We sell plastic ware to research labs, and they keep asking for a box to go with their tubes. I want a 100-place microtube storage box with a lid, ten rows of ten, for sample stores that run at -80 °C and in the vapour over liquid nitrogen, down to -190 °C. It goes into the usual steel racks: 133 mm square and 52 mm high when closed, in bays that can be as tight as 135 mm. The tubes are self-standing screw-cap ones, 0.5 to 2 ml: body 10 to 10.8 mm, cap up to 13 mm, 45 to 48 mm long overall, with the cap taking the top 8 mm. Count on 3.5 g for a filled one.

People work in thick gloves and in a hurry. They must be able to find a tube's place without opening the box, and the lid must only go on one way round, or samples get mixed up. It should come off with less than 1 N, cold or warm. With the box open, the whole cap has to stand clear so it can be picked. Expect 10 N sideways on a cap when a glove snags, and 20 N on the side of the box from a robot's grip. Full boxes get stacked four high on the bench. Cold gas and steam must get in and water must get out. Labs wash the box in neutral detergent, wipe it with 70% ethanol and autoclave it empty at 121 °C for 20 minutes. Keep it under 170 g empty, since people lift whole racks of these.

Plan on 100,000 a year. We mould plastics ourselves on small and mid-size presses, with our own toolroom, printing and ultrasonic welding. Outside firms do our sheet metal, turned parts, springs, rubber and foam.

---

**What the brief fixes**

- A full box weighs 153 + 100 × 3.5 = 503 g, about 5 N. Four high, the bottom box carries 15 N on its lid.
- A 10 N snag at the top of a 48 mm tube is a lever on whatever guides the tube lower down.
- Ten 13 mm caps take 130 of the 133 mm. That leaves 1.5 mm a side for the lid's wall and its clearance, and this decides most of what follows.

**1. Ten caps across 133 mm: a 13 mm pitch**

A 13.5 mm pitch would be kinder to fingers, but ten places then need 135 mm. At 13 mm the largest caps just touch. That is the price of the 133 mm width: an inner cap in a full box may need forceps, which fit the diagonal gaps. The buyer has yet to be asked if forceps will do.

**2. Caps in the open: a shallow base under a deep lid**

A deep base with a flat lid would bury the caps. I put the rim 28.5 mm above the bench and make the lid 23.5 mm deep. With the floor's top at 1.9 mm, a 45 mm tube's cap starts at 38.9 mm, 10.4 mm above the rim. The lid's 1.6 mm panel leaves 48.5 mm over the floor, 0.5 mm more than the longest tube.

**3. Holding a tube by the diagonal gaps**

A grid of 1 mm dividers is the obvious way. With moulding draft it weighs about 20 g more than posts, which takes the box to about 173 g, and each cell is still 11.7 mm wide at the floor. The room between tubes lies on the diagonals, so I stand a post at each of the 81 inner crossings. A round post would be a 7.4 mm lump that cools slowly and sinks. A cross of four fins, each pointing at a tube's centre, does the same job with walls 1 mm thick at the top and 1.3 mm at the floor.

- Opposite fin tips stand 11.0 mm apart at the floor and 11.3 mm near the top. A 0.6 mm chamfer steers the tube's foot in.
- The posts rise 18.6 mm from the floor. A 10.5 mm tube can lean (0.25 + 0.41) × √2 / 18 = 3 degrees. Guided over only 9 mm, it could lean about 5.
- Snag: 10 × 48 / 18 = 27 N near the post's top. Over a root section modulus of 1.32 × 7.38² / 6 = 12 mm³ that gives 27 × 18 / 12 = 40 MPa, against a yield of about 60 MPa. The notch at the 0.3 mm root radius at least doubles it locally.

Half posts on the walls complete the outer places, and the walls steady those tubes up to the rim.

**4. Walls and floor**

The base wall is 2.4 mm. Suppose a strip only one place wide took the whole 20 N grip, at the rim: 20 × 26.6 / (13 × 2.4² / 6) = 43 MPa, still under yield. The floor is 1.4 mm. Another millimetre would use up nearly all the mass allowance and take the tube height below 48 mm.

**5. A lid that lifts off**

A hinge or latch outside the walls breaks the 133 mm limit. A friction fit needs a standing strain, which plastic loses in steam. So the lid just rests on the rim, and its 0.46 N weight is the whole lifting force.

Seven tabs, 5 mm high, centre it: one at each corner and one in the middle of three sides. The skirt clears them by 0.2 mm a side.

**6. One resin for both pieces**

Polypropylene turns brittle in the cold and isn't clear. Polycarbonate stands 121 °C, stays tough at -80 °C and can be read through. Its brittle point is about -135 °C, so knocks at -190 °C are to be tested. Both pieces use it. A polypropylene lid on this base would shrink about 130 × 100 × 0.000035 = 0.46 mm more across the tabs by -80 °C, and the total play is 0.4 mm.

**7. A skirt that passes the caps**

The skirt is 1.2 mm thick. Beside the highest caps, moulding draft leaves a plain skirt only 0.1 mm of clearance. Ten flutes 0.2 mm deep inside each side raise that to 0.3 mm.

A leaning outer tube is the harder case. With a 10.5 mm body and 48 mm length, its cap reaches 65.9 mm from the middle. A 30 degree lead-in opens the skirt's mouth to 66.0 mm and pushes the cap upright.

**8. One way round, and lines to count places by**

Two neighbouring corners of base and lid are bevelled by 4 mm. Turned wrongly, a bevel of the lid lands on a square corner tab. As a second stop, a 1 mm wide rib inside the lid's bevelled side lands on a side tab. Either way that side of the lid stands 5 mm high, which is easy to see. The bevelled side of the base has no side tab, so the rib has room there.

Nine sunk lines each way, at the 13 mm pitch, divide the panel into rows and columns. The user counts from the bevelled side.

**9. Gas, water and stacking**

- Each place has a 3 mm drain, smaller than a tube's foot. Twelve more lie between tubes and stay open in a full box.
- The lid has four slots, 38 × 2.5 mm, and two 6 mm vents.
- Four feet, 0.5 mm high, keep the drains off the bench and enter the slots of the lid below with 0.4 mm play a side.

**Making the pieces**

At 100,000 a year both pieces are injection moulded in straight-pull tools, with 0.5 degree draft on the deep faces and no undercuts.

- **Base:** the sprue feeds under the middle post, so the corners fill evenly. Its stub would stand in the way of the feet, so a drill spots it out 0.9 mm deep, where the post backs the floor.
- **Lid:** a centre gate would mark the window. The gate sits on the border over the rib, in a well 0.3 mm deep, so its mark stays below the face that carries the next box. The longest flow is about 155 / 1.6 + 22 / 1.2 = 115 wall thicknesses, which is long and needs a hot, fast fill. The tool is polished for clarity.
- **Bought parts:** none. Labs buy tubes and caps separately.

**Assembly**

1. Mould both pieces, trim the gates and cool the pieces flat.
2. Spot out the base's sprue stub in a jig.
3. Gauge corner, edge and centre places.
4. Match the bevels and lower the lid onto the rim.

**Check against the brief**

| Target | Verdict |
|---|---|
| 133 × 133 × 52 mm, 135 mm bay | Met. The lid's play can add 0.2 mm to the width |
| 100 tubes, 10 to 10.8 mm body, to 48 mm long | Met when upright, up to a 10.5 mm body. A 10.8 mm body has at most 0.05 mm to spare at the floor of the corner places, so that is to be gauged, and the fins there cut back if it binds. See also the first weak spot |
| Whole cap clear | Met over the base: 10.4 mm above the rim, 5.4 mm above the tabs. Picking 13 mm caps from a full box in thick gloves is to be tested |
| Place found with the lid on | Not yet met: lines can be counted, but nothing marks the first column. There are no numbers, and they must be added to the panel |
| Lid fits one way | Met: a wrong bevel overlaps a corner tab by about 1.6 mm, against 0.3 mm of diagonal play |
| Lid off under 1 N | Met: 0.46 N dry. Frost to be tested |
| 10 N on a cap | Not shown. The notch takes the post's root past yield locally, so its radius must grow. The 1.4 mm floor round it takes the same moment: 57 MPa on a strip one place wide, with half on each side. Both are to be worked out, then tested |
| 20 N grip | The base's wall holds: under 43 MPa, even at the rim. The 1.4 mm floor at its foot takes the same moment, which on that strip is 125 MPa, over yield. How far the load spreads must be worked out, then tested, as must a grip on the lid's thinner skirt |
| Four high | Met: 15 N over the skirt's 0.5 mm edge is 0.06 MPa |
| Gas and steam in, water out | Slots, vents and drains give open paths when the box isn't stacked. Draining over 0.5 mm feet is to be tested |
| Under 170 g | Met: 153 g |
| -190 °C, washing, autoclave | To be tested, above all repeated steam, which ages polycarbonate |

Weak spots that stay open, with the buyer still to say whether the handling they call for is workable:

- A 10 mm tube leaning fully outward puts its cap at about 66.7 mm, past the lid's mouth. Its flat foot normally rights it; if frost holds it, the user must straighten it first. The outer places must be changed to hold it straighter.
- Nothing locks the lid. The box must be carried level, by the base.
- The feet engage by only 0.5 mm, so a hard knock can shift a stack.
- A stacked floor lies on the lid below, so boxes must drain and dry unstacked.
- The half posts' roots may show as faint bands outside.
- Alkalis and strong solvents craze the resin.

design.py (build123d, millimetres) builds the pieces and their assembly, and ends with product, the parts list, where each made piece names the folder of its shop programs. Its other words: bodies: what moves as one, the first standing still; joints: a tree, each at 0 in the pose drawn; after: joints that move first; loose: taken away before the rest moves; stops: copies that meet at the end of a range; order: each copy with the way it comes from, and how far; show: about six seconds of the product at work; carries: the load of its use; yearly: how many are made in a year; spec: the ratings, loads, sizes and flows of such a product; turn: leaves its place by turning.

FILE: design.py
"""100-place microtube storage box: a moulded base with finned posts and a keyed, clear lift-off lid."""
from math import radians, sqrt, tan

from build123d import *


# Box
SIDE, HEIGHT = 133, 52  # cryobox, outside
PLACES, PITCH = 10, 13
BEVEL = 4  # two bevelled corners key the lid
CORNER_R, EDGE_R, INSIDE_R = 2.5, 1, 0.5
DRAFT, STEEP_DRAFT, RECESS_DRAFT = 0.5, 3, 45

# Base
RIM_Z, WALL = 28.5, 2.4  # the wall also steadies the outer tubes, up to the rim
FLOOR = 1.4
FOOT_H, FOOT_PLAY = 0.5, 0.4  # the feet stack in the slots of the lid below
DRAIN_D, ROOT_R = 3, 0.3
SPOT_D, SPOT_DEPTH = 3, 0.9  # a drill's point takes the sprue's stub out of the underside
FLOOR_Z = FOOT_H + FLOOR
PLACE_D = 11
POST_Z, FIN, FIN_R, LEAD_IN = 20.5, 1, 1.5, 0.6
HALF_POST_AT = 64
TAB_H, CORNER_TAB, TAB_LEAD_IN = 5, 11, 0.3
TAB_PLAY = 0.2  # the skirt clears the tabs, so the shut lid lies unstrained on the rim

# Lid
LID_H, SKIRT = HEIGHT - RIM_Z, 1.2
PANEL = 1.6  # it leaves 48.5 over the floor, for tubes to 48
LAND, MOUTH_ANGLE, MOUTH_H = 0.5, 30, 1.5  # the skirt's lead-in rights a leaning tube
FLUTE_R, FLUTE_W, FLUTE_DEPTH = 24, 6.5, 0.2
VENT_D, VENT_X, VENT_Y = 6, -57.5, 32
SLOT_L, SLOT_W, SLOT_AT = 38, 2.5, 61.5
FIELD_INSET, FIELD_DEPTH = 4.5, 0.05
LINE_L, LINE_W, LINE_DEPTH = 118, 0.6, 0.15
RIB_W, RIB_H = 1, 0.8
WELL_D, WELL_DEPTH, WELL_X = 2, 0.3, -64.1  # it sinks the gate's mark in the border, over the rib
LID_AT, LID_YAW = (-110.5, 46), -34.5

# Screw-cap microtubes
TUBE_D, CAP_D, TUBE_L = 10.5, 13, 45
COLLAR_Z, CAP_Z, MOUTH_Z = 36, 37.2, 42.5
BEAD_Z, BEAD_R = 34.4, 0.4  # it keeps a tether's ring under the collar
BORE, SMALL_BORE, SHOULDER_Z = 8.6, 6, 26
THREAD_D, THREAD_PITCH, CONE_H, TUBE_WALL, TUBE_LEAD_IN = 10.8, 1.5, 4, 0.8, 0.3
CAP_EDGE_R, FLAT_CAP_TOP = 0.6, 44
CAP_RIBS, GROOVE_R, CAP_BAND = 36, 0.25, 1
RECESS_D, RECESS_DEPTH, DIMPLE_D, DIMPLE_DEPTH = 11, 1.6, 1.5, 0.2
STRAP_T, STRAP_W, LOOP_R = 0.7, 2.2, 1.8

# Handling: travels in mm, forces in N
LID_LIFT, TUBE_LIFT, RACK_PULL = 100, 50, 135
BOX_WEIGHT, LID_WEIGHT, TUBE_WEIGHT = 1.6, 0.46, 0.014
SHELF_DRAG = 0.6


def outline(inset=0):
    """The plan of base and lid, bevelled on the -x side."""
    with BuildSketch() as plan:
        Rectangle(SIDE - 2 * inset, SIDE - 2 * inset)
        chamfer(plan.vertices().group_by(Axis.X)[0], BEVEL - inset * (2 - sqrt(2)))
        fillet(plan.vertices(), max(CORNER_R - inset, EDGE_R))
    return plan.sketch


def drafted(plan, start, end, angle=DRAFT):
    """A plan extruded from one height to another, narrowing on the way (widening, at a negative angle)."""
    prisms = [Solid.extrude(face, (0, 0, end - start)) for face in plan.faces()]
    lean = angle if end > start else -angle
    return [Pos(Z=start) * p.draft(p.faces().filter_by(Plane.XY, reverse=True), Plane.XY, lean) for p in prisms]


def post(top, set_in=0):
    """A cross whose four chamfered fins point at the four tubes round it; set in from its crossing, it is smaller."""
    span = (PITCH - set_in) * sqrt(2) - PLACE_D - 2 * (top - FLOOR_Z) * tan(radians(DRAFT))
    with BuildSketch() as section:
        Rectangle(span, FIN, rotation=45)
        Rectangle(span, FIN, rotation=-45)
    with BuildPart() as cross:
        add(drafted(section.sketch, top, FLOOR_Z, -DRAFT))
        fillet(cross.edges().sort_by_distance((0, 0, top / 2))[:4], FIN_R)
        chamfer(cross.edges().group_by(Axis.Z)[-1].sort_by(lambda edge: edge.center().length)[-4:], LEAD_IN)
        with BuildSketch(Plane.XY.offset(FLOOR_Z)):  # its patch of floor
            Rectangle(span + FIN, span + FIN)
        extrude(amount=-FLOOR / 2)
        fillet(cross.faces().filter_by(Plane.XY).sort_by(Axis.Z)[1].inner_wires()[0].edges(), ROOT_R)
    return cross.part


def make_base(spotted=True):
    tab_z, set_in = RIM_Z + TAB_H, PLACES * PITCH / 2 - HALF_POST_AT
    with BuildSketch() as corner_tabs:  # flush with the inside of the wall
        with GridLocations(SIDE, SIDE, 2, 2):
            Rectangle(2 * CORNER_TAB, 2 * CORNER_TAB)
        add(outline(WALL), mode=Mode.SUBTRACT)
    with BuildSketch() as feet:
        with PolarLocations(SLOT_AT, 4):
            SlotOverall(SLOT_L - 2 * FOOT_PLAY, SLOT_W - 2 * FOOT_PLAY, rotation=90)
    with BuildSketch() as drains:
        with GridLocations(PITCH, PITCH, PLACES, PLACES):  # these also centre a conical tube's tip
            Circle(DRAIN_D / 2)
        with GridLocations(3 * PITCH, 4 * PITCH, 4, 3):  # these lie between tubes and stay open in a full box
            Circle(DRAIN_D / 2)
    with BuildPart() as spigot:  # what the lid's skirt goes over
        extrude(outline(SKIRT + TAB_PLAY), RIM_Z)
        add(drafted(outline(SKIRT + TAB_PLAY), RIM_Z, tab_z))
        chamfer(spigot.edges().group_by(Axis.Z)[-1], TAB_LEAD_IN)
    with BuildPart() as uprights:  # the walls carry half posts; on three sides the middle one rises as a tab
        add(drafted(corner_tabs.sketch, RIM_Z, tab_z))
        with PolarLocations(HALF_POST_AT, 3, start_angle=-90, angular_range=270):  # the keyed side has none
            add(post(tab_z, set_in))
        with PolarLocations(HALF_POST_AT, 4), GridLocations(0, PITCH, 1, PLACES - 1):
            add(post(POST_Z, set_in))
        add(spigot.part, mode=Mode.INTERSECT)
    with BuildPart() as base:
        add(drafted(outline(), RIM_Z, FOOT_H))
        fillet(base.edges().group_by(Axis.Z)[0], EDGE_R)
        add(drafted(outline(WALL), RIM_Z, FLOOR_Z), mode=Mode.SUBTRACT)
        fillet(base.edges(Select.LAST).group_by(Axis.Z)[0], INSIDE_R)
        add(drafted(feet.sketch, FOOT_H, 0, STEEP_DRAFT))
        add(drafted(drains.sketch, FLOOR_Z, FOOT_H, -STEEP_DRAFT), mode=Mode.SUBTRACT)
        add(uprights.part)
        with GridLocations(PITCH, PITCH, PLACES - 1, PLACES - 1):
            add(post(POST_Z))
        if spotted:
            with Locations((0, 0, FOOT_H + SPOT_DEPTH / 2)):
                Cone(SPOT_D / 2, 0, SPOT_DEPTH, mode=Mode.SUBTRACT)
    return base.part


def make_lid():
    ceiling, field_z = LID_H - PANEL, LID_H - FIELD_DEPTH
    with BuildSketch() as flute:  # one beside each outer cap
        Circle(FLUTE_R, align=(Align.MAX, Align.CENTER))
        Rectangle(FLUTE_W, FLUTE_W, mode=Mode.INTERSECT)
    with BuildSketch() as openings:
        with Locations((VENT_X, -VENT_Y), (VENT_X, VENT_Y)):
            Circle(VENT_D / 2)
        with PolarLocations(SLOT_AT, 4):
            SlotOverall(SLOT_L, SLOT_W, rotation=90)
    with BuildSketch() as rib:  # inside the keyed side; turned wrongly, it lands on a side tab
        with Locations((SKIRT - SIDE / 2, 0)):
            Rectangle(2 * RIB_H, RIB_W)
    with BuildSketch() as rib_head:  # it runs on under the panel as far as the slot
        with Locations((SKIRT - SIDE / 2, 0)):
            Rectangle(SIDE / 2 - SKIRT - SLOT_AT - SLOT_W / 2, RIB_W, align=(Align.MIN, Align.CENTER))
    with BuildSketch() as well:
        with Locations((WELL_X, 0)):
            Circle(WELL_D / 2)
    with BuildSketch() as line:
        Rectangle(LINE_W, LINE_L)
    with BuildPart() as lid:
        add(drafted(outline(), 0, LID_H))
        fillet(lid.edges().group_by(Axis.Z)[-1], EDGE_R)
        add(drafted(outline(SKIRT), 0, ceiling), mode=Mode.SUBTRACT)
        fillet(lid.edges(Select.LAST).group_by(Axis.Z)[-1], INSIDE_R)
        add(drafted(outline(LAND), 0, MOUTH_H, MOUTH_ANGLE), mode=Mode.SUBTRACT)
        with PolarLocations(SIDE / 2 - SKIRT + FLUTE_DEPTH, 4), GridLocations(0, PITCH, 1, PLACES):
            add(drafted(flute.sketch, 0, ceiling), mode=Mode.SUBTRACT)
        add(drafted(rib.sketch, 0, ceiling, -DRAFT))
        add(drafted(rib_head.sketch, ceiling, ceiling - RIB_H))
        add(drafted(openings.sketch, LID_H, ceiling, STEEP_DRAFT), mode=Mode.SUBTRACT)
        add(drafted(well.sketch, LID_H, LID_H - WELL_DEPTH, STEEP_DRAFT), mode=Mode.SUBTRACT)
        add(drafted(outline(FIELD_INSET), LID_H, field_z, RECESS_DRAFT), mode=Mode.SUBTRACT)
        with Locations(Rot(Z=0), Rot(Z=90)), GridLocations(PITCH, 0, PLACES - 1, 1):  # the scale of rows and columns
            add(drafted(line.sketch, field_z, field_z - LINE_DEPTH, RECESS_DRAFT), mode=Mode.SUBTRACT)
    return lid.part


def make_tube(bore=BORE):
    """A self-standing microtube: threaded neck, collar, and a conical well inside a skirt."""
    skirt_r, well_r = TUBE_D / 2 - TUBE_WALL, bore / 2 + TUBE_WALL
    underside = [(skirt_r, CONE_H)] if bore == BORE else [(well_r, CONE_H), (well_r, SHOULDER_Z), (skirt_r, SHOULDER_Z)]
    with BuildPart() as tube:
        with BuildSketch(Plane.XZ) as section:
            Polygon((0, TUBE_WALL), *underside, (skirt_r, 0), (TUBE_D / 2 - TUBE_LEAD_IN, 0),
                    (TUBE_D / 2, TUBE_LEAD_IN), (TUBE_D / 2, COLLAR_Z),
                    (CAP_D / 2, COLLAR_Z), (CAP_D / 2, CAP_Z), (THREAD_D / 2, CAP_Z), (THREAD_D / 2, MOUTH_Z),
                    (BORE / 2, MOUTH_Z), (BORE / 2, SHOULDER_Z + CONE_H), (bore / 2, SHOULDER_Z),
                    (bore / 2, CONE_H + TUBE_WALL), (0, 2 * TUBE_WALL), align=None)
            chamfer(section.vertices().group_by(Axis.X)[-1].sort_by(Axis.Y)[0], TUBE_LEAD_IN)
            with Locations((TUBE_D / 2, BEAD_Z)):
                Circle(BEAD_R)
        revolve(axis=Axis.Z)
    return tube.part


def make_cap(flat=False, tether=False):
    """A ribbed screw cap at its height on the tube: flat or recessed on top, with or without a tether."""
    top, ring_z = FLAT_CAP_TOP if flat else TUBE_L, COLLAR_Z - STRAP_T
    with BuildPart() as cap:
        with BuildSketch(Plane.XY.offset(CAP_Z)):
            Circle(CAP_D / 2)
        extrude(amount=top - CAP_Z)
        fillet(cap.edges().sort_by(Axis.Z)[-1], CAP_EDGE_R)
        with BuildSketch(Plane.XY.offset(CAP_Z)):
            with PolarLocations(CAP_D / 2, CAP_RIBS):
                Circle(GROOVE_R)
        extrude(amount=top - CAP_Z - CAP_BAND, mode=Mode.SUBTRACT)
        with BuildSketch(Plane.XY.offset(CAP_Z)):
            Circle(THREAD_D / 2)
        extrude(amount=MOUTH_Z - CAP_Z, mode=Mode.SUBTRACT)
        if not flat:
            add(make_cap_insert(), mode=Mode.SUBTRACT)
        with Locations((0, 0, top if flat else top - RECESS_DEPTH)):
            Hole(DIMPLE_D / 2, DIMPLE_DEPTH)
        if tether:  # a folded strap leads to a ring under the tube's collar
            with BuildSketch(Plane.XZ):
                with Locations((CAP_D / 2, ring_z + LOOP_R)):
                    SlotCenterToCenter(2 * LOOP_R, 2 * LOOP_R)
                    SlotCenterToCenter(2 * LOOP_R, 2 * (LOOP_R - STRAP_T), mode=Mode.SUBTRACT)
                split(bisect_by=Plane.YZ.offset(CAP_D / 2 - STRAP_T))
            extrude(amount=STRAP_W / 2, both=True)
            with BuildSketch(Plane.XY.offset(ring_z)):
                Circle(CAP_D / 2)
                Circle(THREAD_D / 2, mode=Mode.SUBTRACT)
            extrude(amount=STRAP_T)
    return cap.part


def make_cap_insert():
    """A coding disc. It snaps into the cap's recess and is drawn size on size"""
    with BuildPart() as insert:
        with BuildSketch(Plane.XY.offset(TUBE_L)):
            Circle(RECESS_D / 2)
        extrude(amount=-RECESS_DEPTH)
    return insert.part


def place(row, column, turn=0):
    """Where a tube stands; row 1 lies along the bevelled side."""
    middle = (PLACES + 1) / 2
    return Location(((row - middle) * PITCH, (column - middle) * PITCH, FLOOR_Z), (0, 0, turn))


AT = {"Red": place(2, 2), "Amber": place(2, 4), "Green": place(3, 3, 135), "Violet": place(4, 2, -105),
      "White": place(5, 2), "Yellow": place(9, 4, -45), "Blue": place(9, 5)}
TUBES = {colour: f"Tube-{n}" if n else "Small tube-1" for n, colour in enumerate(AT)}
LID_ASIDE = Pos(*LID_AT, SIDE / 2) * Rot(Z=LID_YAW) * Rot(Y=90 + DRAFT)

# The lid has no hinge: the hand lifts it off the bench, turns it level over the base and lowers it onto the rim.
aside, shut = Plane(LID_ASIDE), Plane.XY.offset(RIM_Z)
TURN_AXIS = (shut.x_dir - aside.x_dir).cross(shut.z_dir - aside.z_dir).normalized()
TURN = aside.z_dir.cross(TURN_AXIS).get_signed_angle(shut.z_dir.cross(TURN_AXIS), TURN_AXIS)
SEAT = (shut.origin - aside.origin).dot(TURN_AXIS) / TURN_AXIS.Z
chord = shut.origin - aside.origin - Vector(0, 0, SEAT)
TURN_AT = aside.origin + (chord + TURN_AXIS.cross(chord) / tan(radians(TURN / 2))) / 2

if __name__ == "__main__":
    tube, cap, flat_cap, tethered_cap = make_tube(), make_cap(), make_cap(flat=True), make_cap(tether=True)
    assembly = Compound(children=[
        Location() * make_base(),  # Base-1
        LID_ASIDE * make_lid(),  # Lid-1
        AT["Red"] * make_tube(SMALL_BORE),  # Small tube-1
        *[at * tube for at in list(AT.values())[1:]],  # Tube
        AT["Red"] * cap,  # Red cap-1
        AT["Amber"] * flat_cap,  # Amber cap-1
        AT["Green"] * tethered_cap,  # Green cap-1
        AT["Violet"] * tethered_cap,  # Violet cap-1
        AT["White"] * flat_cap,  # White cap-1
        AT["Yellow"] * tethered_cap,  # Yellow cap-1
        AT["Blue"] * cap,  # Blue cap-1
        AT["Violet"] * make_cap_insert(),  # Cap insert-1
    ])

CAP_COLOURS = {"Red": "#b3141f", "Amber": "#d9b012", "Green": "#52d017", "Violet": "#b95ce0",
               "White": "#dcd8e8", "Yellow": "#dcdc0a", "Blue": "#12a5dc"}
VIALS = {colour: [tube, f"{colour} cap-1"] for colour, tube in TUBES.items()}
VIALS["Violet"].append("Cap insert-1")
VIAL = {"bought": "self-standing microtube with screw cap", "material": "PP medical", "prop": True}
THREAD = {"d": THREAD_D, "pitch": THREAD_PITCH, "from": [0, 0, CAP_Z], "to": [0, 0, MOUTH_Z]}
UP = [0, 0, 1]

HOLD_BOX = {"grip": "Base-1", "at": [SIDE / 2, 0, RIM_Z - TAB_H], "source": "worked"}
HOLD_LID = {"grip": "Lid-1", "at": aside.from_local_coords((0, SIDE / 2, LID_H - TAB_H)), "hold": "Base-1", "source": "worked"}
HOLD_TUBE = {"joint": "Blue tube", "grip": "Blue cap-1", "at": AT["Blue"].position + (0, 0, MOUTH_Z), "hold": "Base-1",
             "by": [[TUBES["Blue"], "Base-1"]], "source": "worked"}

product = {
    "name": "100-place microtube storage box with lid",
    "yearly": 100000,
    "pieces": {
        "Base": {"folder": "base", "material": "PC", "finish": "#b8080c plastic"},
        "Lid": {"folder": "lid", "material": "PC", "finish": "clear"},
        "Tube": {**VIAL, "finish": "clear", "grams": 1, "threads": [{"male": True, **THREAD}]},
        "Small tube": {**VIAL, "finish": "clear", "grams": 1.4, "threads": [{"male": True, **THREAD}]},
        **{f"{colour} cap": {**VIAL, "finish": f"{rgb} plastic", "grams": 0.4, "threads": [{"male": False, **THREAD}]}
           for colour, rgb in CAP_COLOURS.items()},
        "Cap insert": {**VIAL, "finish": "white plastic", "grams": 0.1},
    },
    "bodies": {"base": ["Base-1"], "lid": ["Lid-1"], **{f"{colour} tube": copies for colour, copies in VIALS.items()}},
    "joints": [
        {"name": "lid", "type": "turn-slide", "on": "base", "moves": "lid", "at": TURN_AT, "axis": UP, "about": TURN_AXIS,
         "range": {"slide": [SEAT, LID_LIFT], "turn": [0, TURN]}, "after": {"lid.slide": LID_LIFT, "lid.turn": TURN},
         "loose": True},
        *[{"name": f"{colour} tube", "type": "slide", "on": "base", "moves": f"{colour} tube", "at": at.position,
           "axis": UP, "range": [0, TUBE_LIFT], "loose": True} for colour, at in AT.items()],
    ],
    "stops": [
        {"joint": "lid.slide", "at": SEAT, "between": ["Lid-1", "Base-1"]},
        *[{"joint": f"{colour} tube", "at": 0, "between": [tube, "Base-1"]} for colour, tube in TUBES.items()],
    ],
    "order": [
        {"put": ["Base-1"]},
        *[{"put": copies, "from": UP, "travel": TUBE_LIFT} for copies in VIALS.values()],
        {"put": ["Lid-1"], "from": UP, "travel": LID_LIFT},
    ],
    "show": [
        {"move": {"Blue tube": TUBE_LIFT}, "seconds": 0.8},
        {"move": {"Blue tube": 0, "Red tube": TUBE_LIFT}, "seconds": 0.8},
        {"move": {"Red tube": 0}, "seconds": 0.8},
        {"move": {"lid.slide": LID_LIFT}, "seconds": 1},
        {"move": {"lid.turn": TURN}, "seconds": 1.3},
        {"move": {"lid.slide": SEAT}, "seconds": 1.5},
    ],
    "carries": [{"on": ["Base-1"], "newtons": 20}],  # a hundred filled tubes and three full boxes on top
    "spec": {
        "grams": 153,  # base and lid, without tubes
        "loads": [{"on": "Base-1", "newtons": 20, "way": [0, 1, 0], "at": [0, -SIDE / 2, POST_Z]}],  # a robot's grip
        "mates": [["Base-1", "cryobox"]],
        "wetted": [*TUBES.values(), *(f"{colour} cap-1" for colour in TUBES)],
        "meets": ["water", "ethanol", "autoclave"],
        "range_c": [-190, 121],
        "acts": [
            {"act": "slide box from rack", "mate": "cryobox bay", **HOLD_BOX, "from": 0, "to": RACK_PULL,
             "by": ["friction and ice on the shelf"], "curve": [[0, 3], [2, SHELF_DRAG], [RACK_PULL, SHELF_DRAG]]},
            {"act": "lift", **HOLD_BOX, "from": 0, "to": HEIGHT, "curve": [[0, BOX_WEIGHT], [HEIGHT, BOX_WEIGHT]]},
            {"act": "pull lid off", "joint": "lid.slide", **HOLD_LID, "from": SEAT, "to": LID_LIFT, "by": [["Lid-1", "Base-1"]],
             "curve": [[SEAT, LID_WEIGHT], [LID_LIFT, LID_WEIGHT]]},
            {"act": "carry lid aside", "joint": "lid.turn", **HOLD_LID, "from": TURN, "to": 0,
             "curve": [[TURN, -LID_WEIGHT], [TURN / 2, 0], [0, LID_WEIGHT]]},
            {"act": "tube from hole", **HOLD_TUBE, "from": 0, "to": TUBE_LIFT,
             "curve": [[0, TUBE_WEIGHT], [TUBE_LIFT, TUBE_WEIGHT]]},
            {"act": "tube into hole", **HOLD_TUBE, "from": TUBE_LIFT, "to": 0,
             "curve": [[TUBE_LIFT, -TUBE_WEIGHT], [0, -TUBE_WEIGHT]]},
            {"act": "close lid", "joint": "lid.slide", **HOLD_LID, "from": LID_LIFT, "to": SEAT, "by": [["Lid-1", "Base-1"]],
             "curve": [[LID_LIFT, -LID_WEIGHT], [SEAT, -LID_WEIGHT]]},
            {"act": "stack on another box", "mate": "cryobox", **HOLD_BOX, "from": HEIGHT, "to": 0,
             "curve": [[HEIGHT, -BOX_WEIGHT], [0, -BOX_WEIGHT]]},
            {"act": "slide box into rack", "mate": "cryobox bay", **HOLD_BOX, "from": RACK_PULL, "to": 0,
             "by": ["friction on the shelf"], "curve": [[RACK_PULL, SHELF_DRAG], [0, SHELF_DRAG]]},
        ],
    },
}
